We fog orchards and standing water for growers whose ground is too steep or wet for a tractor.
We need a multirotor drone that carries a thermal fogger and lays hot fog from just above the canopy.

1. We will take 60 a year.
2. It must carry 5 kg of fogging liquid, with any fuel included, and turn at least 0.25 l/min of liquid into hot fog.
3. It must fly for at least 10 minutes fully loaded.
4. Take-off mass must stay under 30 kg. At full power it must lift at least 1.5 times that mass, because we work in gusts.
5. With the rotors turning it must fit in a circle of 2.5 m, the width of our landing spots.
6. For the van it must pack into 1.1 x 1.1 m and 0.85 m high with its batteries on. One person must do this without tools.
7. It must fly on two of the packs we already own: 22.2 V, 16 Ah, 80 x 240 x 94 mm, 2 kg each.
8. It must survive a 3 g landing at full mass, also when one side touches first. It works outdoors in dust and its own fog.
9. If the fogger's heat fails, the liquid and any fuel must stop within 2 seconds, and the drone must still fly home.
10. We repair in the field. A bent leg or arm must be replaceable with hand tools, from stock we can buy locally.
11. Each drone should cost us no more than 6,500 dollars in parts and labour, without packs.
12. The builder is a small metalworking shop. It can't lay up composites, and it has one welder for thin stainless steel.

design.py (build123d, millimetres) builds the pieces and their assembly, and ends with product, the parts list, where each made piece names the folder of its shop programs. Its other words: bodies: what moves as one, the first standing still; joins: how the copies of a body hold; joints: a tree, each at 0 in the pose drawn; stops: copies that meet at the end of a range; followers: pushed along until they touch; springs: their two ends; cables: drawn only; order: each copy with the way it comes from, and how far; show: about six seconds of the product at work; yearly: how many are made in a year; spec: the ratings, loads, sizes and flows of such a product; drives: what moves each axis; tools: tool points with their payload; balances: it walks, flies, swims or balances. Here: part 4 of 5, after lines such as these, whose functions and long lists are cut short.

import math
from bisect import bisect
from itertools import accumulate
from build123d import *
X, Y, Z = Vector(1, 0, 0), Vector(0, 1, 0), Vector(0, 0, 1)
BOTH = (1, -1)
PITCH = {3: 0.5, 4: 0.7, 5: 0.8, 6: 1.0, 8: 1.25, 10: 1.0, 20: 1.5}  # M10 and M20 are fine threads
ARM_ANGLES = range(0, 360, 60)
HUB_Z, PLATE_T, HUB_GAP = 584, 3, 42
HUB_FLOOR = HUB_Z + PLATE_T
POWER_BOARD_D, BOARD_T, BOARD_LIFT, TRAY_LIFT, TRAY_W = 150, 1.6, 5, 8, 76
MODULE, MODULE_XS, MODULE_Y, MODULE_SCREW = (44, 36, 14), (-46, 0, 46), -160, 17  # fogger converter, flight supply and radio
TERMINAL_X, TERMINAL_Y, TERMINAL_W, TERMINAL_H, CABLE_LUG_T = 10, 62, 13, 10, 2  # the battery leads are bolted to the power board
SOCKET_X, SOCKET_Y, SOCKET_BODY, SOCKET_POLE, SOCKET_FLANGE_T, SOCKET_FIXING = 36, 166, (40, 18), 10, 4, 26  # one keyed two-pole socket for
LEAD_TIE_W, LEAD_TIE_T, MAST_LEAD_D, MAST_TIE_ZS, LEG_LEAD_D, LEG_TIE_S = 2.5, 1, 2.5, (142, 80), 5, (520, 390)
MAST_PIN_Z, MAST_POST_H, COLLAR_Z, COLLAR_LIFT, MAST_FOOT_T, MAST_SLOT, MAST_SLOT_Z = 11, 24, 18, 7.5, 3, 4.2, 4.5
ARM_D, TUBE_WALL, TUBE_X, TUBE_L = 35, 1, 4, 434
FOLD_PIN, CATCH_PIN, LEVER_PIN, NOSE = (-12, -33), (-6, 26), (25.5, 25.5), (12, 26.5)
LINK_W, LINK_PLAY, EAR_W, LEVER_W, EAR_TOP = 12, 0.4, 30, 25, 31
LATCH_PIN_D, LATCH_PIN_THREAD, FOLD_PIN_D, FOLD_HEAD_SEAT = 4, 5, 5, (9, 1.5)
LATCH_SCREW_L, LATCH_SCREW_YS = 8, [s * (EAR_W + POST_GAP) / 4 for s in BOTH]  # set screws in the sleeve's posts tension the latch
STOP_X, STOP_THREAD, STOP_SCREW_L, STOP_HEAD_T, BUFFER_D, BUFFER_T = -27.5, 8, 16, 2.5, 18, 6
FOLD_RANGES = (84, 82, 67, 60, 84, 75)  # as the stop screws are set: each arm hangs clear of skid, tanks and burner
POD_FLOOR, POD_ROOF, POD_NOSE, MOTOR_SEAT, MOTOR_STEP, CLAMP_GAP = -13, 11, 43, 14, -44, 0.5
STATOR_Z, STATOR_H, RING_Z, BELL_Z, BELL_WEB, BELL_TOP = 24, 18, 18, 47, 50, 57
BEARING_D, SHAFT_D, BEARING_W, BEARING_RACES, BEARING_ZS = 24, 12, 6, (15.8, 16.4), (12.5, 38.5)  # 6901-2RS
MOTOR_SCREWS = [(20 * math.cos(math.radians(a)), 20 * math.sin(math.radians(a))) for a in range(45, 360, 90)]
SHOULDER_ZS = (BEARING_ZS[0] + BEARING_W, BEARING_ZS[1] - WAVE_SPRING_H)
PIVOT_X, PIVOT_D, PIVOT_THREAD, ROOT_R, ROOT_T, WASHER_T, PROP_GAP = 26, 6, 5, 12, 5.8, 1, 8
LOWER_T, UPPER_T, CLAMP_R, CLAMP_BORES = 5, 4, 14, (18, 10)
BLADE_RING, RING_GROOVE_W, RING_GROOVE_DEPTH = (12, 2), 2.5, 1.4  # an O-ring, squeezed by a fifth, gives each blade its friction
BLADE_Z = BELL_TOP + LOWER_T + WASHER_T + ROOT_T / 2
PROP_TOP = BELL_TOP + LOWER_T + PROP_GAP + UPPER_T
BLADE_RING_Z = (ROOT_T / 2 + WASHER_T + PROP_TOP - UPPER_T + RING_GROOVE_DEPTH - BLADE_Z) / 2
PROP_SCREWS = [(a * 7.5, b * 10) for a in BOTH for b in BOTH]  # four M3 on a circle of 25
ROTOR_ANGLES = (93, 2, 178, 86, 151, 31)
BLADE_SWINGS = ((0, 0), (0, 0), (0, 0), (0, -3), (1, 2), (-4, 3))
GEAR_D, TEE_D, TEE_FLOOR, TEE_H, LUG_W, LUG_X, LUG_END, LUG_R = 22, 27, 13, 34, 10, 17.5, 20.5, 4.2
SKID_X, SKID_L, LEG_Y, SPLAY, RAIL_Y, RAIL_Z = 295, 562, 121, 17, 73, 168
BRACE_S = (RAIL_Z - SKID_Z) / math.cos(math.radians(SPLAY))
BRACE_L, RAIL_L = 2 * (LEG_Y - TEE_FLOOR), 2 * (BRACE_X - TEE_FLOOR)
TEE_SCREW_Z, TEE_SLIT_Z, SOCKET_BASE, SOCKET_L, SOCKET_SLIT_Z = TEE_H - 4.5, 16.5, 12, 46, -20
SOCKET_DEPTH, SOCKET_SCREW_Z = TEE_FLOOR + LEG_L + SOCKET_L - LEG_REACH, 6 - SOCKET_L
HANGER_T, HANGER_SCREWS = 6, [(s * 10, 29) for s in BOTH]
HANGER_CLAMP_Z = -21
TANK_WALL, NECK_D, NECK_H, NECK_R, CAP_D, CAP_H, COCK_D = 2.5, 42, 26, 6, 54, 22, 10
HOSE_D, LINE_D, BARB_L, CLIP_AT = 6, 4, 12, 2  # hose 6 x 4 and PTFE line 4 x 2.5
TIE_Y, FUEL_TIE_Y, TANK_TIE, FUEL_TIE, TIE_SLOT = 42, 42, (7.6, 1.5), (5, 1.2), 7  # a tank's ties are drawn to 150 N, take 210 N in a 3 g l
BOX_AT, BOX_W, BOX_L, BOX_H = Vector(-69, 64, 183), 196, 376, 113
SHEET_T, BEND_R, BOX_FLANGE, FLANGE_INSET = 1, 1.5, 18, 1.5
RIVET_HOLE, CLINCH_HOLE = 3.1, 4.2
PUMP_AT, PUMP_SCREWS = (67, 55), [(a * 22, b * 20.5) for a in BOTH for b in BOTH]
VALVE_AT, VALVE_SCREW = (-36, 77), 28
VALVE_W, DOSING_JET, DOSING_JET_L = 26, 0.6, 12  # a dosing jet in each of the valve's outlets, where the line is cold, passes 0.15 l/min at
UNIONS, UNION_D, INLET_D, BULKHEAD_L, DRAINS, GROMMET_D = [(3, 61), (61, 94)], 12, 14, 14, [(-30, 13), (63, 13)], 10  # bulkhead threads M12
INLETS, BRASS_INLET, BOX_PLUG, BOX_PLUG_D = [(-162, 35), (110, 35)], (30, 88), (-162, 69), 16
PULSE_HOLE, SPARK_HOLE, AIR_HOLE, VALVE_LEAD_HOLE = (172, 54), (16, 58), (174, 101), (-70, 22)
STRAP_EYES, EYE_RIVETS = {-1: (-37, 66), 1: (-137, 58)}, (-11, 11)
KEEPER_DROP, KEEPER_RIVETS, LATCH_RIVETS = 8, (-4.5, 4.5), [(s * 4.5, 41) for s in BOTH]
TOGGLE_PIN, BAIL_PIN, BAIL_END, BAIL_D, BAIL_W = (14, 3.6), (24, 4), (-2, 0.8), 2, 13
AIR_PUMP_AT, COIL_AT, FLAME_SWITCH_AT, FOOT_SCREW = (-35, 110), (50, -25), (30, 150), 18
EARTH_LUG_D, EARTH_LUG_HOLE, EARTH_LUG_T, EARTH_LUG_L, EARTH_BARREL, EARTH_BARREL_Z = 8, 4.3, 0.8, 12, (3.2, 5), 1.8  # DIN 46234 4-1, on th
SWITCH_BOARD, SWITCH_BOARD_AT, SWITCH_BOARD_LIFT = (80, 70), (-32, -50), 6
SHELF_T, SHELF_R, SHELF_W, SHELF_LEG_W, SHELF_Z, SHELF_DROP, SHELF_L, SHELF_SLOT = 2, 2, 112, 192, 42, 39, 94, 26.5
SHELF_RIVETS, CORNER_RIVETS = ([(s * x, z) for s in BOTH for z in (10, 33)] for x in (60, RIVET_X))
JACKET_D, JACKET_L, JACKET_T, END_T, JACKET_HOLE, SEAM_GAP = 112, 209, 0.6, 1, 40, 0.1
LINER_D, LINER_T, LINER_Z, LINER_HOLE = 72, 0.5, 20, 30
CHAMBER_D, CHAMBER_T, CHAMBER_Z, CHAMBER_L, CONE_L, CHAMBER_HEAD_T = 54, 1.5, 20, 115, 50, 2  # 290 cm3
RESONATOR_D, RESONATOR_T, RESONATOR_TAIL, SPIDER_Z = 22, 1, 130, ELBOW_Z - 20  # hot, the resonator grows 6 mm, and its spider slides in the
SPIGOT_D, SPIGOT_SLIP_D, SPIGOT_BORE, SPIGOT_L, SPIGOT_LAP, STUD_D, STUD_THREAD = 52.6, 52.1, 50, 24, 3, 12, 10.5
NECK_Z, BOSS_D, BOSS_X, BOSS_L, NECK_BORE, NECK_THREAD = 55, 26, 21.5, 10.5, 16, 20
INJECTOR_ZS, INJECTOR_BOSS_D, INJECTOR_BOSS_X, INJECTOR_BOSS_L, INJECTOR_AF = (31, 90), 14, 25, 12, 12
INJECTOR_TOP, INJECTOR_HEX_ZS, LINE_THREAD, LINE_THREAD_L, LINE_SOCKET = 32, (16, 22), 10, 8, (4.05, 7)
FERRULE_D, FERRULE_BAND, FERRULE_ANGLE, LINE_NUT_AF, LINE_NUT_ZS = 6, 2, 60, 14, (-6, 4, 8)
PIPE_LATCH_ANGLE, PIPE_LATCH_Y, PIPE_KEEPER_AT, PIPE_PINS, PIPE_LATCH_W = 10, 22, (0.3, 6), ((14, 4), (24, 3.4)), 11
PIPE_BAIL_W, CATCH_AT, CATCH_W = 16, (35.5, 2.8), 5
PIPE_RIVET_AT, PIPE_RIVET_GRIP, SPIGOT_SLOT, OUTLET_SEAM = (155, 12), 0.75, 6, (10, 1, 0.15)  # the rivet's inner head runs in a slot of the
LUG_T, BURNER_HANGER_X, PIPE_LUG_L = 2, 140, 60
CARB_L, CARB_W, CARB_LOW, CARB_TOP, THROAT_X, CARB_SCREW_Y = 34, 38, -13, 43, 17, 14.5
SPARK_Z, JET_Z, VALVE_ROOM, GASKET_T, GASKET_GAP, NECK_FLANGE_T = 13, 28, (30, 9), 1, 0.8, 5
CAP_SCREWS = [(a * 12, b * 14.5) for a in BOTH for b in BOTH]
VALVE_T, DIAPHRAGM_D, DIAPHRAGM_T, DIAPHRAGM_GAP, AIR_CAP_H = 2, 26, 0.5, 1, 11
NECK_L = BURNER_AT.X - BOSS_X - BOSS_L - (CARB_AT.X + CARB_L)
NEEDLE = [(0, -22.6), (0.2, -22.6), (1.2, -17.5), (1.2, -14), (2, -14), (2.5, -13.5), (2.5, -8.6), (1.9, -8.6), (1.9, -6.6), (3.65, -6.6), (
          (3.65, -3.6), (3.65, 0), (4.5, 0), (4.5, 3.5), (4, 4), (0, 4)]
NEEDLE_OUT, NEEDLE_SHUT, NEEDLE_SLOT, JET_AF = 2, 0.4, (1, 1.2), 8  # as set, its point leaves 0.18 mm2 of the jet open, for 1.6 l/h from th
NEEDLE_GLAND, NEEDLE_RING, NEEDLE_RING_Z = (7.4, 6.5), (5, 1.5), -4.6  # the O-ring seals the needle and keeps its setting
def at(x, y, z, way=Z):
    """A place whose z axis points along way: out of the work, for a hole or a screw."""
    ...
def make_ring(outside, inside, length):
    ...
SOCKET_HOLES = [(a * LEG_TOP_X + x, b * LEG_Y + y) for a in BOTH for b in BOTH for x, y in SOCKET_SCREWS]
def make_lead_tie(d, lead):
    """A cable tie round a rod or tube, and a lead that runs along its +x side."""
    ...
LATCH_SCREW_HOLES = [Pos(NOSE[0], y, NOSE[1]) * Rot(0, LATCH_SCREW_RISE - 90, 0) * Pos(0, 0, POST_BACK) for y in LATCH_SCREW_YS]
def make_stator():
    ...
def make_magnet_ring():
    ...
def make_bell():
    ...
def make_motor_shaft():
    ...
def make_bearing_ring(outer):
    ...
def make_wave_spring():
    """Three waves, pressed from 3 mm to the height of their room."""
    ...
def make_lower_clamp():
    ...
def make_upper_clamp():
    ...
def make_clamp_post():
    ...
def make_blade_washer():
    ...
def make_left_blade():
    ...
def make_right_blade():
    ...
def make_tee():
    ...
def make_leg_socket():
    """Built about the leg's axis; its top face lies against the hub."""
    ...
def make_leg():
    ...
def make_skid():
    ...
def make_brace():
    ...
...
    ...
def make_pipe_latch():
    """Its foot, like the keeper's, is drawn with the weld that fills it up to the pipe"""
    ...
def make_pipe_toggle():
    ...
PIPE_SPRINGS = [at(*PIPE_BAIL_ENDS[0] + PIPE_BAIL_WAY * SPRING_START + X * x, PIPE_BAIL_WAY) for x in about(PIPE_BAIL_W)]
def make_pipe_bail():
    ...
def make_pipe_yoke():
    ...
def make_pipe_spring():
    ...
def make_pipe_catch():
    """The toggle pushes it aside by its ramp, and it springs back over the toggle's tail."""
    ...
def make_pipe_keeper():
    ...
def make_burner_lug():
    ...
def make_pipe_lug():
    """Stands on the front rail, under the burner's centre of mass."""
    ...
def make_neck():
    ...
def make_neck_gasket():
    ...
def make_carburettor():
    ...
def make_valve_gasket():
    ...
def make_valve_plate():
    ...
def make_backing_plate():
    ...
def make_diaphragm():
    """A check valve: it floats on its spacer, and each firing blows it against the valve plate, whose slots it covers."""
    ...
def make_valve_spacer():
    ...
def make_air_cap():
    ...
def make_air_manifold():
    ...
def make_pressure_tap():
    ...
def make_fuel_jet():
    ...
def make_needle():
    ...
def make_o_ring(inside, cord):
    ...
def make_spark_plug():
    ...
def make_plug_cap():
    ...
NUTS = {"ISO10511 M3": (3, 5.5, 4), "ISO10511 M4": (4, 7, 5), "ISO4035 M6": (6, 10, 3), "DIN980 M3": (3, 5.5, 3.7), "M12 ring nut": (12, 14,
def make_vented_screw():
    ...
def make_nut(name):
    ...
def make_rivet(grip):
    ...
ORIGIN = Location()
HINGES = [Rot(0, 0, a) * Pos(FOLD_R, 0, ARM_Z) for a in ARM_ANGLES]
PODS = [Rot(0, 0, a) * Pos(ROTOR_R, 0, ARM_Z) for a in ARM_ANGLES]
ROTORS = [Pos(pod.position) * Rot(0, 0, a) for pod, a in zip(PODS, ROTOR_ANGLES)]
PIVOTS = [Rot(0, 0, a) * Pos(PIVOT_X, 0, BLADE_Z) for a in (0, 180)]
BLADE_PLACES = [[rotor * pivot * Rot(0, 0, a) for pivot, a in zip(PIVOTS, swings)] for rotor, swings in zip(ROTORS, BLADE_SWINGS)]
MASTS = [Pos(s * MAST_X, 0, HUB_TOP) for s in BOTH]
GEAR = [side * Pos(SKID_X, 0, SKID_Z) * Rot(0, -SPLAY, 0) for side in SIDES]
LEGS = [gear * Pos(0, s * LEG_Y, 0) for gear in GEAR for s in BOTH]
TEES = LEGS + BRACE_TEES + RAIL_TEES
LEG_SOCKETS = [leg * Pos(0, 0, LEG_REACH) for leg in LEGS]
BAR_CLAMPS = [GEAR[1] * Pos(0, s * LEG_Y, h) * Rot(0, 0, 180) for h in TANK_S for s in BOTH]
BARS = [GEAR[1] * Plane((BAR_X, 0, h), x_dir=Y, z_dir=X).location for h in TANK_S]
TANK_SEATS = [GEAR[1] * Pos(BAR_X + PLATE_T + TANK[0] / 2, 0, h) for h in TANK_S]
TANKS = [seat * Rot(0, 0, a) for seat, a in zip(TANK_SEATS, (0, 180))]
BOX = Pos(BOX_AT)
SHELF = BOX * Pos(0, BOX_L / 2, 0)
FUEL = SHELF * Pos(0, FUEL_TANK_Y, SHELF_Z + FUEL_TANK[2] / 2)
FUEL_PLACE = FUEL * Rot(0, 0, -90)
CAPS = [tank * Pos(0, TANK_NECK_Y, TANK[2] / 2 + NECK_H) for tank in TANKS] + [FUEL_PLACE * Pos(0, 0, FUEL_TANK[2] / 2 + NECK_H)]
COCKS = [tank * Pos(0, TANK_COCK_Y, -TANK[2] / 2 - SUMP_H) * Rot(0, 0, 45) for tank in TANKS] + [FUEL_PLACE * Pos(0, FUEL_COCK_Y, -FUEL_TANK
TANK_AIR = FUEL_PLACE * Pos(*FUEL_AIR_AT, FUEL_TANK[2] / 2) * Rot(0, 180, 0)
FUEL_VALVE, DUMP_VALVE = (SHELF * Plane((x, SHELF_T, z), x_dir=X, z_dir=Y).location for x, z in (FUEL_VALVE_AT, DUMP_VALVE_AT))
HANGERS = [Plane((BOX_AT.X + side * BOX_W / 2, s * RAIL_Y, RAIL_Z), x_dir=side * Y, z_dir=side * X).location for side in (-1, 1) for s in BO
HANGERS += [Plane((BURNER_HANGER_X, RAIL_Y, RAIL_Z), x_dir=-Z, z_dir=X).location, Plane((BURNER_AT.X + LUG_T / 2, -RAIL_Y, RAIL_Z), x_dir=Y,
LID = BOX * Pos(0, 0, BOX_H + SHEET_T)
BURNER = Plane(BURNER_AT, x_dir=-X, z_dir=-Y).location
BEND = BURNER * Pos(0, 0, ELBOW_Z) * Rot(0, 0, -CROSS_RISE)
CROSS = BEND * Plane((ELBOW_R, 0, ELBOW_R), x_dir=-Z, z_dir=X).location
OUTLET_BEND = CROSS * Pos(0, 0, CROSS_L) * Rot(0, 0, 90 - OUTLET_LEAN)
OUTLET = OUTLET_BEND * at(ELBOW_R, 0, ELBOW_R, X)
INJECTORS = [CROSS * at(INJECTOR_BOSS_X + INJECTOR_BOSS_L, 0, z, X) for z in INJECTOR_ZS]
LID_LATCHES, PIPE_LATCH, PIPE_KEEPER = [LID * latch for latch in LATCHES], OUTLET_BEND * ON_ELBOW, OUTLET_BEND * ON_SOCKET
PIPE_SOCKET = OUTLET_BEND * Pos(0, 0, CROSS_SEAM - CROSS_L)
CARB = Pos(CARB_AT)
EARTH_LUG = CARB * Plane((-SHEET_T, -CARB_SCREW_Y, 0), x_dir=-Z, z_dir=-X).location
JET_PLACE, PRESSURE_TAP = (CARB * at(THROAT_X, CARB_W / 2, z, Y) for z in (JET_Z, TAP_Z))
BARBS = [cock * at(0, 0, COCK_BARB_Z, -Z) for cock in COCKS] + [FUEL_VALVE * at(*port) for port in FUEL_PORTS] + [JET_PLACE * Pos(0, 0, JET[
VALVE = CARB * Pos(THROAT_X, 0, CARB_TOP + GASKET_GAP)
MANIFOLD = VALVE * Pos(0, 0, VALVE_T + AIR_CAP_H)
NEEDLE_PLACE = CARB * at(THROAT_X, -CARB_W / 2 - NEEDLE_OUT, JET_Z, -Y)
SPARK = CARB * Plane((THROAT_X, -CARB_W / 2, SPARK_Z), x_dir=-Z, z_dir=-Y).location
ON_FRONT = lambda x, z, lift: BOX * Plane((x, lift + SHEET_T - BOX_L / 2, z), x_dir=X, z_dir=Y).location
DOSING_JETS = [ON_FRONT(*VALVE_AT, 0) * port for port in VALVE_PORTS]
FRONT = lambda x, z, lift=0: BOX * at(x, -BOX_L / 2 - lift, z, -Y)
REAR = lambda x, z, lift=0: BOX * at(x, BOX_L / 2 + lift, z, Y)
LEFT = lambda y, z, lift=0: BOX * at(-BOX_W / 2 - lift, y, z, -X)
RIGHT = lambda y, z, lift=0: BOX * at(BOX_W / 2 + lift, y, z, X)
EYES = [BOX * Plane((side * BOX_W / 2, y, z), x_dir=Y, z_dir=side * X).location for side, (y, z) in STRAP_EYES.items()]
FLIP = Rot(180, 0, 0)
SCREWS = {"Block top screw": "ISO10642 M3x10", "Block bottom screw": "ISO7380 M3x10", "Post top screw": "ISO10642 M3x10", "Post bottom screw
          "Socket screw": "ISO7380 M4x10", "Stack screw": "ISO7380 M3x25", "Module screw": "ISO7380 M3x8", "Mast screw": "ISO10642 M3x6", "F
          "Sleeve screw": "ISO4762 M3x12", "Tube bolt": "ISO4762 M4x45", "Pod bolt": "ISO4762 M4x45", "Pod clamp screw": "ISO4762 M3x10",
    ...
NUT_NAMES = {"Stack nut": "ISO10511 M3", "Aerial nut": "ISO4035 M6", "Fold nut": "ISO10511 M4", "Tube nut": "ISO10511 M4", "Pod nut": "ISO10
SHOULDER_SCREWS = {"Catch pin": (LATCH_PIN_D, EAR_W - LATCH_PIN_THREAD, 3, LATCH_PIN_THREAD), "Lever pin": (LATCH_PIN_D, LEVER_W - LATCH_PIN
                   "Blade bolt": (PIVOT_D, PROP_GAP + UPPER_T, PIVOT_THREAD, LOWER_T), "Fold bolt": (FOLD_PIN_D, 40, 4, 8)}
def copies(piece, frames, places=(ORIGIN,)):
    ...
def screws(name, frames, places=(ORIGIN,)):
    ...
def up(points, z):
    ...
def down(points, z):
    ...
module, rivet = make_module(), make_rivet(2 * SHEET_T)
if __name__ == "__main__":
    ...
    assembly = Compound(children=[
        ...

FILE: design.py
        *screws("Motor screw", PODS, down(MOTOR_SCREWS, POD_ROOF)),  # Motor screw
        *copies(make_stator(), PODS, [Pos(0, 0, STATOR_Z)]),  # Stator
        *copies(make_bearing_ring(outer=True), PODS, [Pos(0, 0, z) for z in BEARING_ZS]),  # Bearing outer ring
        *copies(make_bearing_ring(outer=False), PODS, [Pos(0, 0, z) for z in BEARING_ZS]),  # Bearing inner ring
        *copies(make_wave_spring(), PODS, [Pos(0, 0, SHOULDER_ZS[1])]),  # Wave spring
        *copies(make_motor_shaft(), ROTORS),  # Motor shaft
        *copies(make_ring(15, 5.3, 1.2), ROTORS, [at(0, 0, BEARING_ZS[0], -Z)]),  # Shaft washer
        *screws("Shaft screw", ROTORS, [at(0, 0, BEARING_ZS[0] - 1.2, -Z)]),  # Shaft screw
        *copies(make_bell(), ROTORS),  # Bell
        *copies(make_magnet_ring(), ROTORS, [Pos(0, 0, RING_Z)]),  # Magnet ring
        *copies(make_lower_clamp(), ROTORS, [Pos(0, 0, BELL_TOP)]),  # Lower blade clamp
        *copies(make_upper_clamp(), ROTORS, [Pos(0, 0, PROP_TOP - UPPER_T)]),  # Upper blade clamp
        *copies(make_clamp_post(), ROTORS, up(PROP_SCREWS, BELL_TOP + LOWER_T)),  # Clamp post
        *screws("Propeller screw", ROTORS, up(PROP_SCREWS, PROP_TOP)),  # Propeller screw
        *screws("Blade bolt", ROTORS, [pivot * Pos(0, 0, PROP_TOP - BLADE_Z) for pivot in PIVOTS]),  # Blade bolt
        *copies(make_blade_washer(), ROTORS, [pivot * Pos(0, 0, z) for z in (-ROOT_T / 2 - WASHER_T, ROOT_T / 2) for pivot in PIVOTS]),  # Blade washer
        *copies(make_o_ring(*BLADE_RING), ROTORS, [pivot * Pos(0, 0, BLADE_RING_Z) for pivot in PIVOTS]),  # Blade ring
        *copies(make_left_blade(), sum(BLADE_PLACES[::2], [])),  # Left blade
        *copies(make_right_blade(), sum(BLADE_PLACES[1::2], [])),  # Right blade

        *copies(make_leg_socket(), LEG_SOCKETS),  # Leg socket
        *screws("Socket screw", up(SOCKET_HOLES, HUB_FLOOR)),  # Socket screw
        *screws("Leg screw", LEG_SOCKETS, [at(LUG_X, -LUG_W / 2, SOCKET_SCREW_Z, -Y)]),  # Leg screw
        *copies(make_leg(), LEGS, [Pos(0, 0, TEE_FLOOR)]),  # Leg
        *copies(make_lead_tie(GEAR_D, LEG_LEAD_D), LEGS[2:3], [Pos(0, 0, s) * Rot(0, 0, 90) for s in LEG_TIE_S]),  # Leg tie
        *copies(make_skid(), GEAR, [at(0, -SKID_L / 2, 0, Y)]),  # Skid
        *copies(make_skid_plug(), GEAR, [at(0, s * SKID_L / 2, 0, s * Y) for s in BOTH]),  # Skid plug
        *copies(make_brace(), GEAR, [at(0, -BRACE_L / 2, BRACE_S, Y)]),  # Brace
        *copies(make_rail(), [at(-RAIL_L / 2, s * RAIL_Y, RAIL_Z, X) for s in BOTH]),  # Rail
        *copies(make_tee(), TEES),  # Tee
        *screws("Tee bar screw", TEES, [at(LUG_X, 0, -LUG_W / 2, -Z)]),  # Tee bar screw
        *screws("Tee stem screw", TEES, [at(LUG_X, -LUG_W / 2, TEE_SCREW_Z, -Y)]),  # Tee stem screw
        *copies(make_bar_clamp(), BAR_CLAMPS),  # Bar clamp
        *screws("Bar clamp screw", BAR_CLAMPS, [at(LUG_X, -LUG_W / 2, 0, -Y)]),  # Bar clamp screw
        *copies(make_tank_bar(), BARS),  # Tank bar
        *screws("Bar screw", BARS, [Pos(x, 0, PLATE_T) for x in BAR_HOLES]),  # Bar screw
        *copies(make_tank(), TANKS),  # Liquid tank
        *copies(make_tank_tie(), TANK_SEATS, [Pos(0, s * TIE_Y, 0) for s in BOTH]),  # Tank tie
        FUEL_PLACE * make_fuel_tank(),  # Fuel tank-1
        *copies(make_fuel_tie(), [FUEL * Rot(0, 0, 90)], [Pos(0, s * FUEL_TIE_Y, 0) for s in BOTH]),  # Fuel tie
        *copies(make_tank_cap(), CAPS[:2]),  # Tank cap

        CAPS[2] * make_fuel_cap(),  # Fuel cap-1
        *copies(make_grommet(TANK_WALL), COCKS + [TANK_AIR], [FLIP]),  # Tank grommet
        *copies(make_cock(), COCKS),  # Tank cock
        *copies(make_cock_handle(), COCKS),  # Cock handle
        TANK_AIR * make_tank_air_valve(),  # Tank air valve-1
        *copies(make_hose_clip(), BARBS, [Pos(0, 0, CLIP_AT)]),  # Hose clip

        BOX * make_box_tray(),  # Box tray-1
        BOX * make_left_side(),  # Box left side-1
        BOX * make_right_side(),  # Box right side-1
        BOX * Pos(0, 0, BOX_H) * make_box_lid(),  # Box lid-1
        *copies(rivet, [FRONT(*p) for p in FRONT_RIVETS] + [REAR(*p) for p in REAR_RIVETS] + [BOX * p for p in down(FLOOR_RIVETS, 0)]),  # Box rivet
        *copies(make_latch_base(), LID_LATCHES),  # Lid latch
        *copies(make_latch_toggle(), LID_LATCHES),  # Lid toggle
        *copies(make_latch_bail(), LID_LATCHES),  # Lid bail
        *copies(rivet, [LID], up(LID_HOLES, 1)),  # Latch rivet
        *copies(make_lid_keeper(), LID_LATCHES),  # Lid keeper
        *copies(rivet, LID_LATCHES, [at(x, -1, -KEEPER_DROP, -Y) for x in KEEPER_RIVETS]),  # Keeper rivet
        *copies(make_strap_eye(), EYES),  # Strap eye
        *copies(rivet, EYES, [Pos(x, 0, 1) for x in EYE_RIVETS]),  # Eye rivet
        *copies(make_hanger(), HANGERS),  # Hanger
        *screws("Hanger screw", HANGERS[:4], down(HANGER_SCREWS, -SHEET_T)),  # Hanger screw
        *screws("Hanger screw", HANGERS[4:], down(HANGER_SCREWS, -LUG_T)),  # Hanger screw
        *screws("Hanger clamp screw", HANGERS, [at(LUG_W / 2, HANGER_CLAMP_Z, HANGER_T / 2, X)]),  # Hanger clamp screw
        SHELF * make_fuel_shelf(),  # Fuel shelf-1
        *copies(make_rivet(SHEET_T + SHELF_T), [REAR(*p, SHELF_T) for p in SHELF_RIVETS]),  # Shelf rivet
        *copies(make_rivet(2 * SHEET_T + SHELF_T), [REAR(*p, SHELF_T) for p in CORNER_RIVETS]),  # Corner rivet
        ON_FRONT(*PUMP_AT, SHEET_T) * make_liquid_pump(),  # Liquid pump-1
        *copies(make_ring(10, 5.3, SHEET_T), [ON_FRONT(x, z, 0) for x, z in PUMP_HOLES if x < PUMP_AT[0]]),  # Pump washer
        *screws("Pump screw", [FRONT(*p) for p in PUMP_HOLES]),  # Pump screw
        ON_FRONT(*VALVE_AT, 0) * make_liquid_valve(),  # Liquid valve-1
        *copies(make_dosing_jet(), DOSING_JETS),  # Dosing jet
        *screws("Valve screw", [FRONT(*p) for p in VALVE_HOLES]),  # Valve screw
        BOX * Pos(*AIR_PUMP_AT, SHEET_T) * make_air_pump(),  # Air pump-1
        BOX * Pos(*COIL_AT, SHEET_T) * make_ignition_coil(),  # Ignition coil-1
        BOX * Pos(*FLAME_SWITCH_AT, SHEET_T) * make_flame_switch(),  # Flame switch-1
        FUEL_VALVE * make_fuel_valve(),  # Fuel valve-1
        DUMP_VALVE * make_dump_valve(),  # Dump valve-1
        *screws("Fuel valve screw", [REAR(*p, -SHEET_T) for p in FUEL_VALVE_HOLES], [FLIP]),  # Fuel valve screw
        *screws("Foot screw", [BOX], down(FOOT_HOLES, 0)),  # Foot screw
        *copies(make_ring(CLINCH_HOLE, 3, SWITCH_BOARD_LIFT), [BOX], up(STANDOFF_HOLES, 0)),  # Board standoff
        BOX * Pos(*SWITCH_BOARD_AT, SWITCH_BOARD_LIFT) * make_switch_board(),  # Switch board-1
        *screws("Board screw", [BOX], up(STANDOFF_HOLES, SWITCH_BOARD_LIFT + BOARD_T)),  # Board screw
        *copies(make_bulkhead(UNION_D, 14, 11, LINE_D), [FRONT(*p) for p in UNIONS]),  # Line union
        *copies(make_nut("M12 ring nut"), [FRONT(*p, -SHEET_T) for p in UNIONS], [FLIP]),  # Union nut
        *copies(make_bulkhead(INLET_D, 17, 18, HOSE_D), [LEFT(*p) for p in INLETS]),  # Hose inlet
        LEFT(*BRASS_INLET) * make_bulkhead(INLET_D, 18, 22, HOSE_D),  # Air filter-1
        *copies(make_nut("M14 ring nut"), [LEFT(*p, -SHEET_T) for p in INLETS + [BRASS_INLET]], [FLIP]),  # Inlet nut
        LEFT(*BOX_PLUG) * make_bulkhead(BOX_PLUG_D, 19, 36, 5),  # Box plug-1
        LEFT(*BOX_PLUG, -SHEET_T) * FLIP * make_nut("M16 ring nut"),  # Box plug nut-1
        *copies(make_grommet(SHEET_T), [FRONT(*p) for p in DRAINS] + [RIGHT(*p) for p in (PULSE_HOLE, SPARK_HOLE, AIR_HOLE)]),  # Box grommet
        REAR(*VALVE_LEAD_HOLE, SHELF_T) * make_grommet(SHEET_T + SHELF_T),  # Shelf grommet-1

        BURNER * make_jacket(),  # Jacket-1
        BURNER * Pos(0, 0, JACKET_L) * make_jacket_front(),  # Jacket front-1
        BURNER * Pos(0, 0, -END_T) * make_jacket_rear(),  # Jacket rear-1
        BURNER * Pos(0, 0, LINER_Z) * make_liner(),  # Liner-1
        BURNER * Pos(0, 0, CHAMBER_Z) * make_chamber(),  # Chamber-1
        BURNER * Pos(0, 0, CHAMBER_Z) * make_chamber_head(),  # Chamber head-1
        BURNER * make_chamber_stud(),  # Chamber stud-1
        *screws("Chamber screw", [BURNER], [at(0, 0, -END_T, -Z)]),  # Chamber screw
        BURNER * Pos(0, 0, CHAMBER_Z + CHAMBER_L) * make_cone(),  # Cone-1
        BURNER * at(BOSS_X, 0, NECK_Z, X) * make_neck_boss(),  # Neck boss-1
        BEND * make_resonator(),  # Resonator-1
        BURNER * Pos(0, 0, SPIDER_Z) * make_spider(),  # Spider-1
        BURNER * Pos(0, 0, JACKET_L) * make_fog_pipe(),  # Fog pipe-1
        *copies(make_elbow(), [BEND, OUTLET_BEND]),  # Elbow
        CROSS * make_cross_pipe(),  # Cross pipe-1
        PIPE_SOCKET * make_pipe_socket(),  # Pipe socket-1
        OUTLET_BEND * Pos(0, 0, SPIGOT_LAP - SPIGOT_L) * Rot(0, 0, PIPE_RIVET_AT[0]) * make_spigot(),  # Spigot-1
        OUTLET * make_outlet(),  # Outlet-1
        PIPE_SOCKET * PIPE_RIVET * make_rivet(PIPE_RIVET_GRIP),  # Pipe rivet-1
        PIPE_LATCH * make_pipe_latch(),  # Pipe latch-1
        PIPE_LATCH * make_pipe_toggle(),  # Pipe toggle-1
        PIPE_LATCH * make_pipe_yoke(),  # Pipe yoke-1
        *copies(make_pipe_spring(), [PIPE_LATCH], PIPE_SPRINGS),  # Pipe spring
        PIPE_LATCH * make_pipe_bail(),  # Pipe bail-1
        PIPE_LATCH * make_pipe_catch(),  # Pipe catch-1
        PIPE_KEEPER * make_pipe_keeper(),  # Pipe keeper-1
        *copies(make_injector_boss(), INJECTORS, [Pos(0, 0, -INJECTOR_BOSS_L)]),  # Injector boss
        *copies(make_injector(), INJECTORS),  # Injector
        *copies(make_ferrule(), INJECTORS, [Pos(0, 0, INJECTOR_TOP)]),  # Line ferrule
        *copies(make_line_nut(), INJECTORS, [Pos(0, 0, INJECTOR_TOP)]),  # Line nut
        HANGERS[5] * Pos(0, 0, -LUG_T) * make_pipe_lug(),  # Pipe lug-1
        Plane((BURNER_HANGER_X - LUG_T, RAIL_Y, RAIL_Z), x_dir=Y, z_dir=X).location * make_burner_lug(),  # Burner lug-1
        CARB * Plane((CARB_L, 0, 0), x_dir=Y, z_dir=X).location * make_neck(),  # Neck-1
        CARB * at(CARB_L, 0, 0, -X) * make_neck_gasket(),  # Neck gasket-1
        CARB * make_carburettor(),  # Carburettor-1
        EARTH_LUG * make_earth_lug(),  # Earth lug-1
        *screws("Carburettor screw", [CARB * at(-SHEET_T, CARB_SCREW_Y, 0, -X), EARTH_LUG * Pos(0, 0, EARTH_LUG_T)]),  # Carburettor screw
        VALVE * Pos(0, 0, -GASKET_GAP) * make_valve_gasket(),  # Valve gasket-1
        VALVE * make_valve_plate(),  # Valve plate-1
        VALVE * FLIP * make_valve_spacer(),  # Valve spacer-1
        VALVE * Pos(0, 0, -DIAPHRAGM_GAP - DIAPHRAGM_T) * make_diaphragm(),  # Diaphragm-1
        VALVE * Pos(0, 0, -DIAPHRAGM_GAP - DIAPHRAGM_T - END_T) * make_backing_plate(),  # Backing plate-1
        VALVE * Pos(0, 0, VALVE_T) * make_vented_screw(),  # Diaphragm screw-1
        VALVE * at(0, 0, -DIAPHRAGM_GAP - DIAPHRAGM_T - END_T, -Z) * make_nut("DIN980 M3"),  # Diaphragm nut-1
        VALVE * Pos(0, 0, VALVE_T) * make_air_cap(),  # Air cap-1
        *screws("Air cap screw", [VALVE], up(CAP_SCREWS, VALVE_T + AIR_CAP_H)),  # Air cap screw
        MANIFOLD * make_air_manifold(),  # Air manifold-1
        PRESSURE_TAP * make_pressure_tap(),  # Pressure tap-1
        JET_PLACE * make_fuel_jet(),  # Fuel jet-1
        NEEDLE_PLACE * make_needle(),  # Needle-1
        NEEDLE_PLACE * Pos(0, 0, NEEDLE_RING_Z) * make_o_ring(*NEEDLE_RING),  # Needle seal-1
        SPARK * make_spark_plug(),  # Spark plug-1
        SPARK * make_plug_cap(),  # Plug cap-1
    ])


# ---------------------------------------------------------------- product
def names(name, count, first=0):
    return [f"{name}-{first + j + 1}" for j in range(count)]


def of(k, *kinds):
    """The copies on arm k; a kind is a name, or a name and its count on each arm."""
    return [copy for kind in kinds for name, n in [kind if isinstance(kind, tuple) else (kind, 1)] for copy in names(name, n, k * n)]


def point(frame, *p):
    return [round(v, 3) for v in (frame * Pos(*p)).position]


def way(frame, v):
    return [round(c, 6) for c in (frame * Pos(v)).position - frame.position]


def put(what, direction=Z, travel=40, frame=ORIGIN, **more):
    return {"put": [what] if isinstance(what, str) else what, "from": way(frame, Vector(direction)), "travel": travel, **more}


def put_round(what, *moves):
    return {"put": what, "path": [list(move) for move in moves]}


def group(name, steps, *how, **more):
    return [{"group": name, "steps": steps}, put("@" + name, *how, **more)]


def start(what):
    return {"put": [what] if isinstance(what, str) else what}


def made(name, material, finish, **more):
    return {name: {"folder": name.lower().replace(" ", "_"), "material": material, "finish": finish, **more}}


def bought(name, what, finish, grams, **more):
    return {name: {"bought": what, "finish": finish, "grams": grams, **more}}


def thread(male, d, start, end, pitch=None):
    return {"male": male, "d": d, "pitch": pitch or PITCH[d], "from": list(start), "to": list(end)}


def tapped(d, depth, points):
    return [thread(False, d, (x, y, 0), (x, y, depth)) for x, y in points]


def blades(k):
    return names("Right blade" if k % 2 else "Left blade", 2, k // 2 * 2)


def via(frame, *stops, body="frame"):
    """Stops of a cable in a frame: a point, then the cable's heading there."""
    return [[body, point(frame, *p), way(frame, Vector(heading).normalized())] for p, heading in zip(stops[::2], stops[1::2])]


def cable(d, finish, *runs):
    return {"d": d, "finish": finish, "through": [stop for run in runs for stop in run]}


AL, AL_HARD, AL_SHEET, INOX, LAMINATE = "aluminium 6061-T6", "aluminium 7075-T6", "aluminium 5052-H32", "stainless steel 304", "phenolic laminate"
BLACK, GREY, CARBON, WHITE = "#1c1c1e anodised aluminium", "#626367 anodised aluminium", "#222324 plastic", "#ececea plastic"
TINT = "#ad916f stainless steel"  # the trial firing tints the pipe
LID_LATCH, PIPE_LATCH_NAME, COCK = "toggle latch 45 mm with spring bail", "weld-on toggle latch 45 mm with coil-sprung bail, 60 N, and sprung safety catch", "push-in plug cock with filter, barb for 4 mm bore hose"
MOTOR, PACK_NAME = "frameless brushless motor 7718, 100 rpm/V, 48 V 2500 W", "lithium polymer battery 6S 22.2 V 16000 mAh with protection and thermistor"
STOP_BOLT = f"stopper bolt M{STOP_THREAD} x {STOP_SCREW_L} with hexagon drive, locking patch and bonded polyurethane buffer {BUFFER_D} x {BUFFER_T}, 90 Shore A"
FOOT = [(s * FOOT_SCREW, 0) for s in BOTH]
fitting = lambda d: [thread(True, d, (0, 0, 0), (0, 0, -BULKHEAD_L), 1)]
RIVETS = {**dict.fromkeys(("Box rivet", "Latch rivet", "Keeper rivet", "Eye rivet"), "RIVET 3x2"), "Shelf rivet": "RIVET 3x3", "Corner rivet": "RIVET 3x4", "Pipe rivet": "RIVET 3x1"}
pieces = {name: {"bought": size, "material": INOX, "finish": "stainless steel"} for name, size in {**SCREWS, **NUT_NAMES, **RIVETS, "Pump washer": "ISO7089 M5"}.items()}
pieces |= {name: {"bought": size} for name, size in {"Mast pin": "ISO2338 3x14", "Latch screw": f"ISO4026 M3x{LATCH_SCREW_L}", "Bearing outer ring": "BEARING 6901", "Bearing inner ring": "BEARING 6901",
                                                    "Board standoff": "STANDOFF M3x6"}.items()}
for entry in [
    *[made(n, LAMINATE, CARBON) for n in ("Bottom plate", "Top plate", "Hub wall", "Deck", "Controller tray", "Tank bar")],
    *[made(n, AL, BLACK) for n in ("Hub post", "Mast base", "Puck seat", "Arm tube", "Pod base", "Pod top", "Stator carrier", "Bell", "Leg socket", "Leg", "Skid", "Brace", "Rail", "Tee", "Bar clamp", "Hanger")],
    *[made(n, AL_HARD, GREY) for n in ("Hinge block", "Arm sleeve", "Latch link", "Latch lever")],
    *[made(n, AL_HARD, BLACK) for n in ("Lower blade clamp", "Upper blade clamp")],
    *[made(n, AL, "aluminium") for n in ("Clamp post", "Carburettor", "Air cap")], made("Mast rod", AL_HARD, "aluminium"),
    *[made(n, AL_SHEET, "aluminium") for n in ("Box tray", "Box left side", "Box right side", "Box lid", "Fuel shelf")],
    *[made(n, INOX, "stainless steel") for n in ("Jacket", "Jacket rear", "Liner", "Chamber", "Chamber head", "Chamber stud", "Cone", "Resonator", "Spider", "Spigot", "Burner lug", "Pipe lug",
                                                 "Valve plate", "Backing plate")],
    *[made(n, INOX, TINT) for n in ("Jacket front", "Cross pipe", "Pipe socket", "Outlet")], made("Fog pipe", INOX, "#625f57 stainless steel"),
    *[made(n, "FR4", "green") for n in ("Power board", "Lamp board", "Switch board")],
    *[made(n, "PA6-GF30", "#2a2a2b plastic") for n in ("Left blade", "Right blade")],
    made("Mast stem", AL, BLACK, threads=[thread(True, 8, (0, 0, 46), (0, 0, MAST_POST_H + 1))]),
    made("Mast collar", AL, BLACK, threads=[thread(False, 8, (0, 0, 44), (0, 0, MAST_POST_H + 2))]),
    made("Neck", INOX, "stainless steel", threads=[thread(True, NECK_THREAD, (0, 0, NECK_L + 10), (0, 0, NECK_L + 3))]),
    made("Neck boss", INOX, "stainless steel", threads=[thread(False, NECK_THREAD, (0, 0, 0), (0, 0, BOSS_L))]),
    made("Injector boss", INOX, "stainless steel", threads=[thread(False, 8, (0, 0, 0), (0, 0, INJECTOR_BOSS_L))]),
    made("Injector", INOX, "stainless steel", threads=[thread(True, 8, (0, 0, -2.5), (0, 0, -10)), thread(True, LINE_THREAD, (0, 0, INJECTOR_TOP), (0, 0, INJECTOR_TOP - LINE_THREAD_L))]),
    made("Fuel jet", "brass C360", "brass", threads=[thread(True, 6, (0, 0, -2), (0, 0, -9))]),
    made("Needle", "brass C360", "brass", threads=[thread(True, 5, (0, 0, NEEDLE[6][1]), (0, 0, NEEDLE[4][1]))]),
    made("Valve spacer", "brass C360", "brass"), made("Motor shaft", "stainless steel 420", "stainless steel"), made("Fold bush", "phosphor bronze", "bronze"),
    made("Blade washer", "acetal (POM)", "black plastic"), made("Diaphragm", "PTFE", "white plastic"), made("Valve gasket", "rubber FKM", "black rubber"),
    made("Damping pad", "foam", "black rubber"), made("Lens", "PETG", "#5dffa8 plastic"),
    made("Liquid tank", "HDPE", WHITE), made("Fuel tank", "HDPE", WHITE),
    bought("Battery", PACK_NAME, "#b9babc plastic", 1920), bought("Battery cap", PACK_NAME, "#34363b plastic", 40),
    bought("Battery strap", "hook-and-loop strap 25 mm with buckle", "black fabric", 18, material="fabric"),
    bought("Power socket", "QS10 keyed two-pole anti-spark panel socket, 180 A, 400 A peak", "red plastic", 30, threads=tapped(3, SOCKET_FLANGE_T, [(s * SOCKET_FIXING, 0) for s in BOTH])),
    bought("Power plug", "QS10 keyed two-pole anti-spark plug, 180 A, 400 A peak", "red plastic", 28), bought("Balance plug", "JST XH plug, 7 poles", "white plastic", 1, material="PA6"),
    bought("Board terminal", "through-hole power terminal M6, 25 pins, 250 A", "brass", 13, threads=[thread(False, 6, (0, 0, TERMINAL_H), (0, 0, 0.5))]),
    bought("Cable lug", "crimp ring lug M6 for 6 AWG", "copper", 6, material="copper"),
    bought("Board spacer", "nylon spacer 6 x 3.2 x 5", "white plastic", 0.2, material="PA6"), bought("Tray spacer", "nylon spacer 6 x 3.2 x 8", "white plastic", 0.2, material="PA6"),
    bought("Flight controller", "flight controller with inertial sensors and barometer, 5 V 3 W", "dark grey plastic", 60),
    *[bought(name, what, "aluminium", grams, threads=tapped(3, 6, [(s * MODULE_SCREW, 0) for s in BOTH]))
      for name, what, grams in (("Converter", "DC converter 30-60 V to 12 V 5 A with 4 A output fuse", 45), ("Flight supply", "flight controller power module 30-60 V to 5 V 3 A", 25))],
    bought("Radio", "radio receiver and data link, 5 V 2 W", "black plastic", 35, threads=tapped(3, 6, [(s * MODULE_SCREW, 0) for s in BOTH])),
    bought("Aerial", "rod aerial 2.4 GHz with bulkhead thread", "black plastic", 16, threads=[thread(True, 6, (0, 0, 0), (0, 0, 9))]),
    *[bought(name, "grommet 10 x 6 x 3", "black rubber", 0.6, material="rubber") for name in ("Hub grommet", "Shelf grommet")],
    bought("Box grommet", "grommet 10 x 6 x 1", "black rubber", 0.5, material="rubber"),
    bought("Tank grommet", "NBR grommet 10 x 6 x 2.5", "black rubber", 0.6, material="rubber NBR"), bought("Skid plug", "rubber plug for tube 22 x 1", "black rubber", 5, material="rubber"),
    bought("Needle seal", "ORING 5x1.5", "black rubber", 0.1, material="rubber FKM"), bought("Blade ring", "ORING 12x2", "black rubber", 0.2, material="rubber NBR"),
    bought("Diaphragm screw", "vented button head screw M3 x 10, bore 1", "stainless steel", 0.6, material=INOX, threads=[thread(True, 3, (0, 0, 0), (0, 0, -10))]),
    bought("Diaphragm nut", "all-metal lock nut DIN 980 V M3", "stainless steel", 0.5, material=INOX, threads=[thread(False, 3, (0, 0, 0), (0, 0, NUTS["DIN980 M3"][2]))]),
    bought("Satellite puck", "GNSS receiver with compass, 5 V", "white plastic", 45),
    bought("Speed controller", "potted sensorless speed controller 12S 80 A with 12 V lamp output", "black plastic", 70, threads=tapped(5, 9, [(0, 0)])),
    bought("Stator", MOTOR, "copper", 260), bought("Magnet ring", MOTOR, "#1c1c1e paint", 135),
    bought("Shaft washer", "DIN 9021 washer M5", "steel", 1.5, material="stainless steel 304"),
    bought("Wave spring", "bearing preload wave spring 23.5 x 19.5 x 0.25, free height 3, 45 N at 1.5", "steel", 0.3, material="spring steel", flexible=True),
    bought("Nose pin", f"hardened dowel pin ISO 8734 {LATCH_PIN_D} m6 x {EAR_W}", "steel", 3, material="stainless steel 420"),
    bought("Stop screw", STOP_BOLT, "zinc steel", 9.5, material="alloy steel 42CrMo4", threads=[thread(True, STOP_THREAD, (0, 0, STOP_HEAD_T), (0, 0, STOP_HEAD_T + STOP_SCREW_L))]),
    bought("Stop buffer", STOP_BOLT, "black rubber", 1.8, material="TPU"),
    bought("Pod collar", "sealing ring 35 x 43 x 4", "black rubber", 2.4, material="rubber EPDM"),
    *[bought(name, f"low-head shoulder screw {d} x {grip} M{m}", "stainless steel", max(d - 1, grip / 6), material=INOX, threads=[thread(True, m, (0, 0, -grip), (0, 0, -grip - length))])
      for name, (d, grip, m, length) in SHOULDER_SCREWS.items()],
    bought("Tank tie", "UV-proof cable tie 7.6 x 450, 540 N", "white plastic", 5.5, material="PA6", flexible=True), bought("Fuel tie", "cable tie 4.8 x 430", "white plastic", 2.5, material="PA6", flexible=True),
    bought("Mast tie", "cable tie 2.5 x 60", "black plastic", 0.2, material="PA6", flexible=True), bought("Leg tie", "cable tie 2.5 x 120", "black plastic", 0.4, material="PA6", flexible=True),
    bought("Tank cap", "vented tank cap 45 x 4", "#e0301e plastic", 15, material="HDPE"), bought("Fuel cap", "tank cap 45 x 4 with NBR liner and relief valve, opens at 15 kPa", "#e0301e plastic", 18, material="HDPE"),
    bought("Tank cock", COCK, "zinc", 19), bought("Cock handle", COCK, "zinc", 6), bought("Hose clip", "spring hose clip for 6 mm hose", "zinc", 0.6, material="spring steel"),
    bought("Tank air valve", "petrol-proof tank tee with roll-over float and a check valve in its inlet, push-in for two 6 mm hoses", "white plastic", 6, material="acetal (POM)"),
    *[bought(name, LID_LATCH, "stainless steel", grams, material=INOX) for name, grams in (("Lid latch", 5), ("Lid toggle", 4), ("Lid bail", 2))],
    *[bought(name, PIPE_LATCH_NAME, "stainless steel", grams, material=INOX) for name, grams in (("Pipe latch", 6), ("Pipe toggle", 6), ("Pipe catch", 1), ("Pipe yoke", 0.9), ("Pipe bail", 1.2))],
    bought("Pipe spring", PIPE_LATCH_NAME, "stainless steel", 0.9, material="stainless spring steel 301", flexible=True),
    bought("Lid keeper", "hooked keeper for two rivets", "stainless steel", 2, material=INOX), bought("Pipe keeper", "weld-on hooked keeper", "stainless steel", 0.6, material=INOX),
    bought("Strap eye", "strap eye 22 mm on a plate", "stainless steel", 7, material=INOX),
    bought("Liquid pump", "twin diaphragm pump, a check valve at each of its two inlets, 12 V 12 W, 0.3 l/min at 0.6 bar", "black plastic", 210, threads=tapped(4, 9, PUMP_SCREWS)),
    bought("Liquid valve", "solenoid valve with two outlets, normally closed, 12 V 4 W", "black plastic", 80,
           threads=tapped(4, 8, [(s * VALVE_SCREW, 0) for s in BOTH]) + [thread(False, 5, point(port, 0, 0, 0), point(port, 0, 0, -7)) for port in VALVE_PORTS]),
    bought("Air pump", "air pump 12 V 6 W with check valve, 5 l/min at 10 kPa", "black plastic", 110, threads=tapped(3, 6.5, FOOT)),
    bought("Ignition coil", "ignition module 12 V 6 W with earth lead", "black plastic", 80, threads=tapped(3, 6.5, FOOT)),
    bought("Earth lug", "crimp ring lug DIN 46234 4-1, tinned", "zinc", 0.6, material="copper"),
    bought("Fuel valve", "petrol solenoid valve with check valve, normally closed, opens in 5 ms, 12 V 3 W", "brass", 55, threads=tapped(3, 6.5, FOOT)),
    bought("Dump valve", "petrol-proof solenoid vent valve with flame arrester, normally open, 12 V 3 W", "brass", 55, threads=tapped(3, 6.5, FOOT)),
    bought("Flame switch", "two-pole pulse pressure switch with peak hold, closes at 5 kPa, opens within 0.5 s", "black plastic", 35, threads=tapped(3, 6.5, FOOT)),
    bought("Pressure tap", "push-in fitting M5 for 4 mm line, FKM seal", "brass", 4, threads=[thread(True, 5, (0, 0, 0), (0, 0, -5))]),
    bought("Dosing jet", f"push-in fitting M5 for 4 mm line with a fixed orifice {DOSING_JET}, FKM seal", "brass", 4, threads=[thread(True, 5, (0, 0, 0), (0, 0, -5))]),
    bought("Line nut", "compression nut M10 x 1 for 4 mm line", "brass", 10, material="brass CW617N", threads=[thread(False, LINE_THREAD, (0, 0, LINE_NUT_ZS[0]), (0, 0, FERRULE_BAND))]),
    bought("Line ferrule", "double-cone compression ferrule for 4 mm line", "brass", 0.5, material="brass CW617N"),
    bought("Line union", "push-in bulkhead union M12 x 1 for 4 mm line", "white plastic", 5, threads=fitting(UNION_D)),
    bought("Hose inlet", "push-in bulkhead union M14 x 1 for 6 mm hose", "#274a72 plastic", 8, threads=fitting(INLET_D)),
    bought("Air filter", "sintered brass intake filter, bulkhead M14 x 1, push-in for 6 mm hose", "brass", 24, threads=fitting(INLET_D)),
    *[bought(name, f"ring nut M{d} x 1", "chrome", grams, threads=[thread(False, d, (0, 0, 0), (0, 0, 4), 1)]) for name, d, grams in (("Union nut", UNION_D, 1.8), ("Inlet nut", INLET_D, 3))],
    bought("Box plug", "GX16 sealed connector, 7 poles, keyed, 5 A", "chrome", 24, threads=fitting(BOX_PLUG_D)),
    bought("Box plug nut", "ring nut M16 x 1", "chrome", 3, threads=[thread(False, 16, (0, 0, 0), (0, 0, 3), 1)]),
    bought("Elbow", "weld elbow 90 deg 54 x 0.6 R70", TINT, 87, material=INOX),
    bought("Air manifold", "push-in branch elbow M6 for two 6 mm hoses, with relief valve 10 kPa", "black plastic", 10, threads=[thread(True, 6, (0, 0, 0), (0, 0, -5))]),
    bought("Neck gasket", "exhaust gasket ring of expanded graphite, 16 x 22 x 1.5, for 550 C", "#4a4a4c paint", 0.4, material="graphite"),
    bought("Spark plug", "spark plug CM6 M10 x 1", "steel", 15, threads=[thread(True, 10, (0, 0, 0), (0, 0, -9))]),
    bought("Plug cap", "spark plug cap", "black rubber", 10, material="silicone"),
]:
    pieces.update(entry)

# The links beside the masts come to rest on these. Arm 5 folds through the outlet's place, so the outlet is unlatched and taken off first
LINK_RANGES, LINK_OPEN, LEVER_RANGE, BLADE_RANGE, MAST_RANGE = (91, 134.5, 134.5) * 2, 90, 60, (-102, 106), 90
TOGGLE_OPEN, BAIL_LIFTED, LID_FREE, OUTLET_OFF = 95, 160, 3, 300  # the lid lifts out from between its keepers; the outlet is carried clear of the arm
RELEASED, UNLATCHED = {"pipe catch": 35}, {"pipe bail 1": BAIL_LIFTED}
ROTOR_RPM = 4000


def swung(k, a=0, b=0):
    """The joint values at which a rotor's blades stand so far off their clamp's line."""
    return {f"blade {k + 1}{letter}": angle + (swing if k % 2 else -swing) for letter, angle, swing in zip("ab", (a, b), BLADE_SWINGS[k])}


def stowed(k):
    """Both blades lie along the arm."""
    n, hand = k + 1, -1 if k % 2 else 1
    turns, angle = divmod(ARM_ANGLES[k] - ROTOR_ANGLES[k] + 180, 180)
    inward = hand * (90 if turns % 2 == 0 else -90)
    return {f"rotor {n}": hand * (angle - 90), **swung(k, inward, -inward)}


bodies, joints, joins, drives, stops, followers, arm_order = {"frame": ["Bottom plate-1"]}, [], [], [], [], [], []

for k, (hinge, pod, rotor) in enumerate(zip(HINGES, PODS, ROTORS)):
    n = k + 1
    one = lambda name: f"{name}-{n}"
    outer, inner, washers = of(k, ("Bearing outer ring", 2)), of(k, ("Bearing inner ring", 2)), of(k, ("Blade washer", 4))
    bodies[f"arm {n}"] = outer + of(k, "Arm sleeve", "Fold bush", ("Sleeve screw", 2), "Tube bolt", "Tube nut", ("Latch screw", 2), "Arm tube", "Pod base", "Pod top", "Pod bolt", "Pod nut", ("Pod clamp screw", 4), ("Pod nose screw", 2),
                                    "Speed controller", "Controller screw", "Lens", "Lamp board", "Stator carrier", ("Motor screw", 4), "Stator", "Wave spring", "Pod collar")
    bodies[f"rotor {n}"] = inner + washers + of(k, "Motor shaft", ("Blade ring", 2), "Shaft washer", "Shaft screw", "Bell", "Magnet ring", "Lower blade clamp", "Upper blade clamp", ("Clamp post", 4), ("Propeller screw", 4), ("Blade bolt", 2))
    bodies[f"link {n}"], bodies[f"lever {n}"] = of(k, "Latch link"), of(k, "Latch lever", "Lever pin", "Nose pin")
    latched = [one("Nose pin"), f"Latch screw-{2 * n}"]
    pin = lambda p, axis: {"type": "hinge", "at": point(hinge, p[0], 0, p[1]), "axis": way(hinge, axis), "holds_by": latched}
    joints += [
        {"name": f"link {n}", "on": "frame", "moves": f"link {n}", **pin(CATCH_PIN, -Y), "range": [0, LINK_RANGES[k]]},
        {"name": f"lever {n}", "on": f"link {n}", "moves": f"lever {n}", **pin(LEVER_PIN, -Y), "range": [0, LEVER_RANGE]},
        {"name": f"fold {n}", "on": "frame", "moves": f"arm {n}", **pin(FOLD_PIN, Y), "range": [0, FOLD_RANGES[k]], "after": {**stowed(k), f"link {n}": LINK_OPEN, **({**RELEASED, **UNLATCHED, "outlet": OUTLET_OFF} if n == 5 else {})}},
        {"name": f"rotor {n}", "type": "hinge", "on": f"arm {n}", "moves": f"rotor {n}", "at": point(pod, 0, 0, STATOR_Z), "axis": [0, 0, -1 if k % 2 else 1]}]
    for blade, pivot, washer, letter in zip(blades(k), PIVOTS, washers[2:], "ab"):
        bodies[f"blade {n}{letter}"] = [blade]
        joints.append({"name": f"blade {n}{letter}", "type": "hinge", "on": f"rotor {n}", "moves": f"blade {n}{letter}", "at": point(rotor * pivot, 0, 0, 0), "axis": [0, 0, -1 if k % 2 else 1],
                       "range": [swung(k, end, end)[f"blade {n}{letter}"] for end in BLADE_RANGE], "holds_by": [washer, blade]})
    stops.append({"joint": f"fold {n}", "at": FOLD_RANGES[k], "between": [one("Arm sleeve"), one("Stop buffer")]})
    followers.append({"joint": f"lever {n}", "between": [one("Nose pin"), one("Arm sleeve")], "pushed": True})  # lever and link rise together until the pin is out from under the lips
    drives.append({"joint": f"rotor {n}", "by": [one("Stator"), one("Magnet ring")], "rated": 2.5, "peak": 5, "speed": ROTOR_RPM * 6})
    joins += [[one(a), one(b), how] for a, b, how in (("Fold bush", "Arm sleeve", "press"), ("Arm sleeve", "Arm tube", "clamp"), ("Pod top", "Arm tube", "clamp"), ("Lamp board", "Lens", "glue"),
                                                      ("Stator", "Stator carrier", "glue"), ("Motor shaft", "Bell", "press"), ("Magnet ring", "Bell", "glue"),
                                                      ("Nose pin", "Latch lever", "glue"), ("Pod collar", "Arm tube", "glue"))]
    joins += [[outer[0], one("Stator carrier"), "press"], [inner[1], one("Motor shaft"), "press"]]  # N7 and k5, drawn at their nominal sizes
    joins += [[inner[0], one("Motor shaft"), "glue"]]  # retaining compound
    on_arm = lambda what, direction=Z, travel=40: put(what, direction, travel, hinge)
    motor = [start(one("Stator carrier")), put([outer[0], inner[0]], -Z), put(one("Wave spring")), put(one("Stator")), put(one("Pod top"), -Z), put(of(k, ("Motor screw", 4)), -Z),
             *group(f"rotor {n}", [start(one("Bell")), put(one("Motor shaft"), Z, 50), put([outer[1], inner[1]], -Z), put(one("Magnet ring"), -Z)], Z, 50), put(one("Shaft washer"), -Z), put(one("Shaft screw"), -Z)]
    arm_order += group(f"arm {n}", [
        start(one("Pod base")), put(one("Speed controller")), put(one("Controller screw"), -Z), *group(f"lamp {n}", [start(one("Lens")), on_arm(one("Lamp board"), -X)]),
        put(one("Arm tube")), *group(f"motor {n}", motor), put(of(k, ("Pod clamp screw", 4))), put(of(k, ("Pod nose screw", 2)), -Z), put(one("Pod bolt"), -Z, 55), put(one("Pod nut"), Z, 15),
        on_arm(one("Pod collar"), -X, TUBE_L), on_arm(one("Arm sleeve"), -X, 80), on_arm(one("Fold bush"), Y), on_arm(one("Tube bolt"), -Y, 55), on_arm(one("Tube nut"), Y, 15),
        on_arm(of(k, ("Sleeve screw", 2)), -Y), put(of(k, ("Latch screw", 2)), Z, 15, hinge * LATCH_SCREW_HOLES[0])], X, 40, hinge)
    arm_order += [on_arm(one("Fold bolt"), -Y, 55), on_arm(one("Fold nut"), Y, 15),
                  {"group": f"latch {n}", "steps": [start(one("Latch link")), on_arm(one("Latch lever"), X), on_arm(one("Nose pin"), Y), on_arm(one("Lever pin"), -Y)]},
                  put_round([f"@latch {n}"], way(hinge, 4.5 * X), 40 * Z), on_arm(one("Catch pin"), -Y)]
    # The propeller is stacked upside down on its two bolts, balanced, and screwed on as a unit
    arm_order += group(f"propeller {n}", [start(one("Upper blade clamp")), put(of(k, ("Blade bolt", 2))), put(of(k, ("Blade ring", 2), ("Clamp post", 4)), -Z), put(washers[2:], -Z), put(blades(k), -Z),
                                          put(washers[:2], -Z), put(one("Lower blade clamp"), -Z)])
    arm_order += [put(of(k, ("Propeller screw", 4)))]

mast_order = []
for n, mast in enumerate(MASTS, 1):
    one = lambda name: f"{name}-{n}"
    bodies[f"mast {n}"], bodies[f"collar {n}"] = of(n - 1, "Mast stem", "Mast rod", "Puck seat", "Satellite puck", ("Mast tie", 2)), [one("Mast collar")]
    joints += [{"name": f"mast {n}", "type": "hinge", "on": "frame", "moves": f"mast {n}", "at": point(mast, 0, 0, MAST_PIN_Z), "axis": [-1, 0, 0], "range": [-MAST_RANGE, MAST_RANGE],
                "after": {f"collar {n}": COLLAR_LIFT / PITCH[8] * 360}, "holds_by": [one("Mast collar"), one("Mast base")]},
               {"name": f"collar {n}", "type": "screw", "on": f"mast {n}", "moves": f"collar {n}", "at": point(mast, 0, 0, COLLAR_Z), "axis": [0, 0, 1], "pitch": PITCH[8], "range": [0, COLLAR_LIFT / PITCH[8] * 360]}]
    joins += [[one(a), one(b), how] for a, b, how in (("Mast pin", "Mast base", "press"), ("Mast rod", "Mast stem", "glue"), ("Puck seat", "Mast rod", "glue"), ("Satellite puck", "Puck seat", "glue"))]
    joins += [[tie, one("Mast rod"), "tie"] for tie in of(n - 1, ("Mast tie", 2))]
    mast_order += [put(one("Mast stem")), put(one("Mast pin"), X, 16), put(one("Mast collar")), put(one("Mast rod")), put(one("Puck seat")), put(one("Satellite puck"))]

bodies["diaphragm"] = ["Diaphragm-1"]
joints.append({"name": "diaphragm", "type": "slide", "on": "frame", "moves": "diaphragm", "at": point(VALVE, 0, 0, -DIAPHRAGM_GAP), "axis": [0, 0, 1], "range": [0, DIAPHRAGM_GAP], "holds_by": "load"})
stops += [{"joint": "diaphragm", "at": 0, "between": ["Diaphragm-1", "Backing plate-1"]}, {"joint": "diaphragm", "at": DIAPHRAGM_GAP, "between": ["Diaphragm-1", "Valve plate-1"]}]

bodies["needle"], NEEDLE_IN = ["Needle-1", "Needle seal-1"], -round(NEEDLE_SHUT / PITCH[5] * 360)
joints.append({"name": "needle", "type": "screw", "on": "frame", "moves": "needle", "at": point(NEEDLE_PLACE, 0, 0, 0), "axis": [0, -1, 0], "pitch": PITCH[5], "range": [NEEDLE_IN, 10 * 360],
               "comes_out": True, "holds_by": ["Needle seal-1", "Carburettor-1"]})

bodies["lid"], bodies["outlet"] = ["Box lid-1", *names("Lid latch", 4), *names("Latch rivet", 8)], ["Elbow-2", "Spigot-1", "Outlet-1", "Pipe latch-1"]
bodies["pipe catch"] = ["Pipe catch-1"]
joints += [{"name": "lid", "type": "slide", "on": "frame", "moves": "lid", "at": point(LID, 0, 0, 0), "axis": [0, 0, 1], "range": [0, LID_FREE], "lifts_off": True,
            "after": {f"lid bail {n}": BAIL_LIFTED for n in range(1, 5)}, "holds_by": "hand"},
           {"name": "outlet", "type": "slide", "on": "frame", "moves": "outlet", "at": point(OUTLET_BEND, 0, 0, 0), "axis": way(CROSS, Z), "range": [0, OUTLET_OFF], "comes_out": True,
            "after": RELEASED | UNLATCHED, "holds_by": "hand"},
           {"name": "pipe catch", "type": "hinge", "on": "outlet", "moves": "pipe catch", "at": point(PIPE_LATCH, 0, *CATCH_AT), "axis": way(PIPE_LATCH, -X), "range": [0, RELEASED["pipe catch"]],
            "holds_by": ["Pipe catch-1", "Pipe latch-1"]}]
toggle_latches = [("Lid", n, "lid", latch, (TOGGLE_PIN, BAIL_PIN), "Box lid-1", {}) for n, latch in enumerate(LID_LATCHES, 1)]
for where, n, on, latch, pins, lies_on, first in toggle_latches + [("Pipe", 1, "outlet", PIPE_LATCH, PIPE_PINS, "Pipe socket-1", {"after": RELEASED})]:
    toggle, bail, hooked = f"{where.lower()} toggle {n}", f"{where.lower()} bail {n}", [f"{where} bail-{n}", f"{where} keeper-{n}"]
    bodies[toggle], bodies[bail] = [f"{where} toggle-{n}"], hooked[:1]
    joints += [{"name": toggle, "type": "hinge", "on": on, "moves": toggle, "at": point(latch, 0, *pins[0]), "axis": way(latch, X), "range": [0, TOGGLE_OPEN], "holds_by": hooked, **first},
               {"name": bail, "type": "hinge", "on": toggle, "moves": bail, "at": point(latch, 0, *pins[1]), "axis": way(latch, -X), "range": [0, BAIL_LIFTED], "holds_by": hooked, **first}]
    followers.append({"joint": toggle, "between": [hooked[0], lies_on], "toward": 1})  # as the toggle opens, the bail slides out from under the hook, and is then lifted
bodies["pipe bail 1"], bodies["pipe hook"] = ["Pipe yoke-1"], ["Pipe bail-1"]
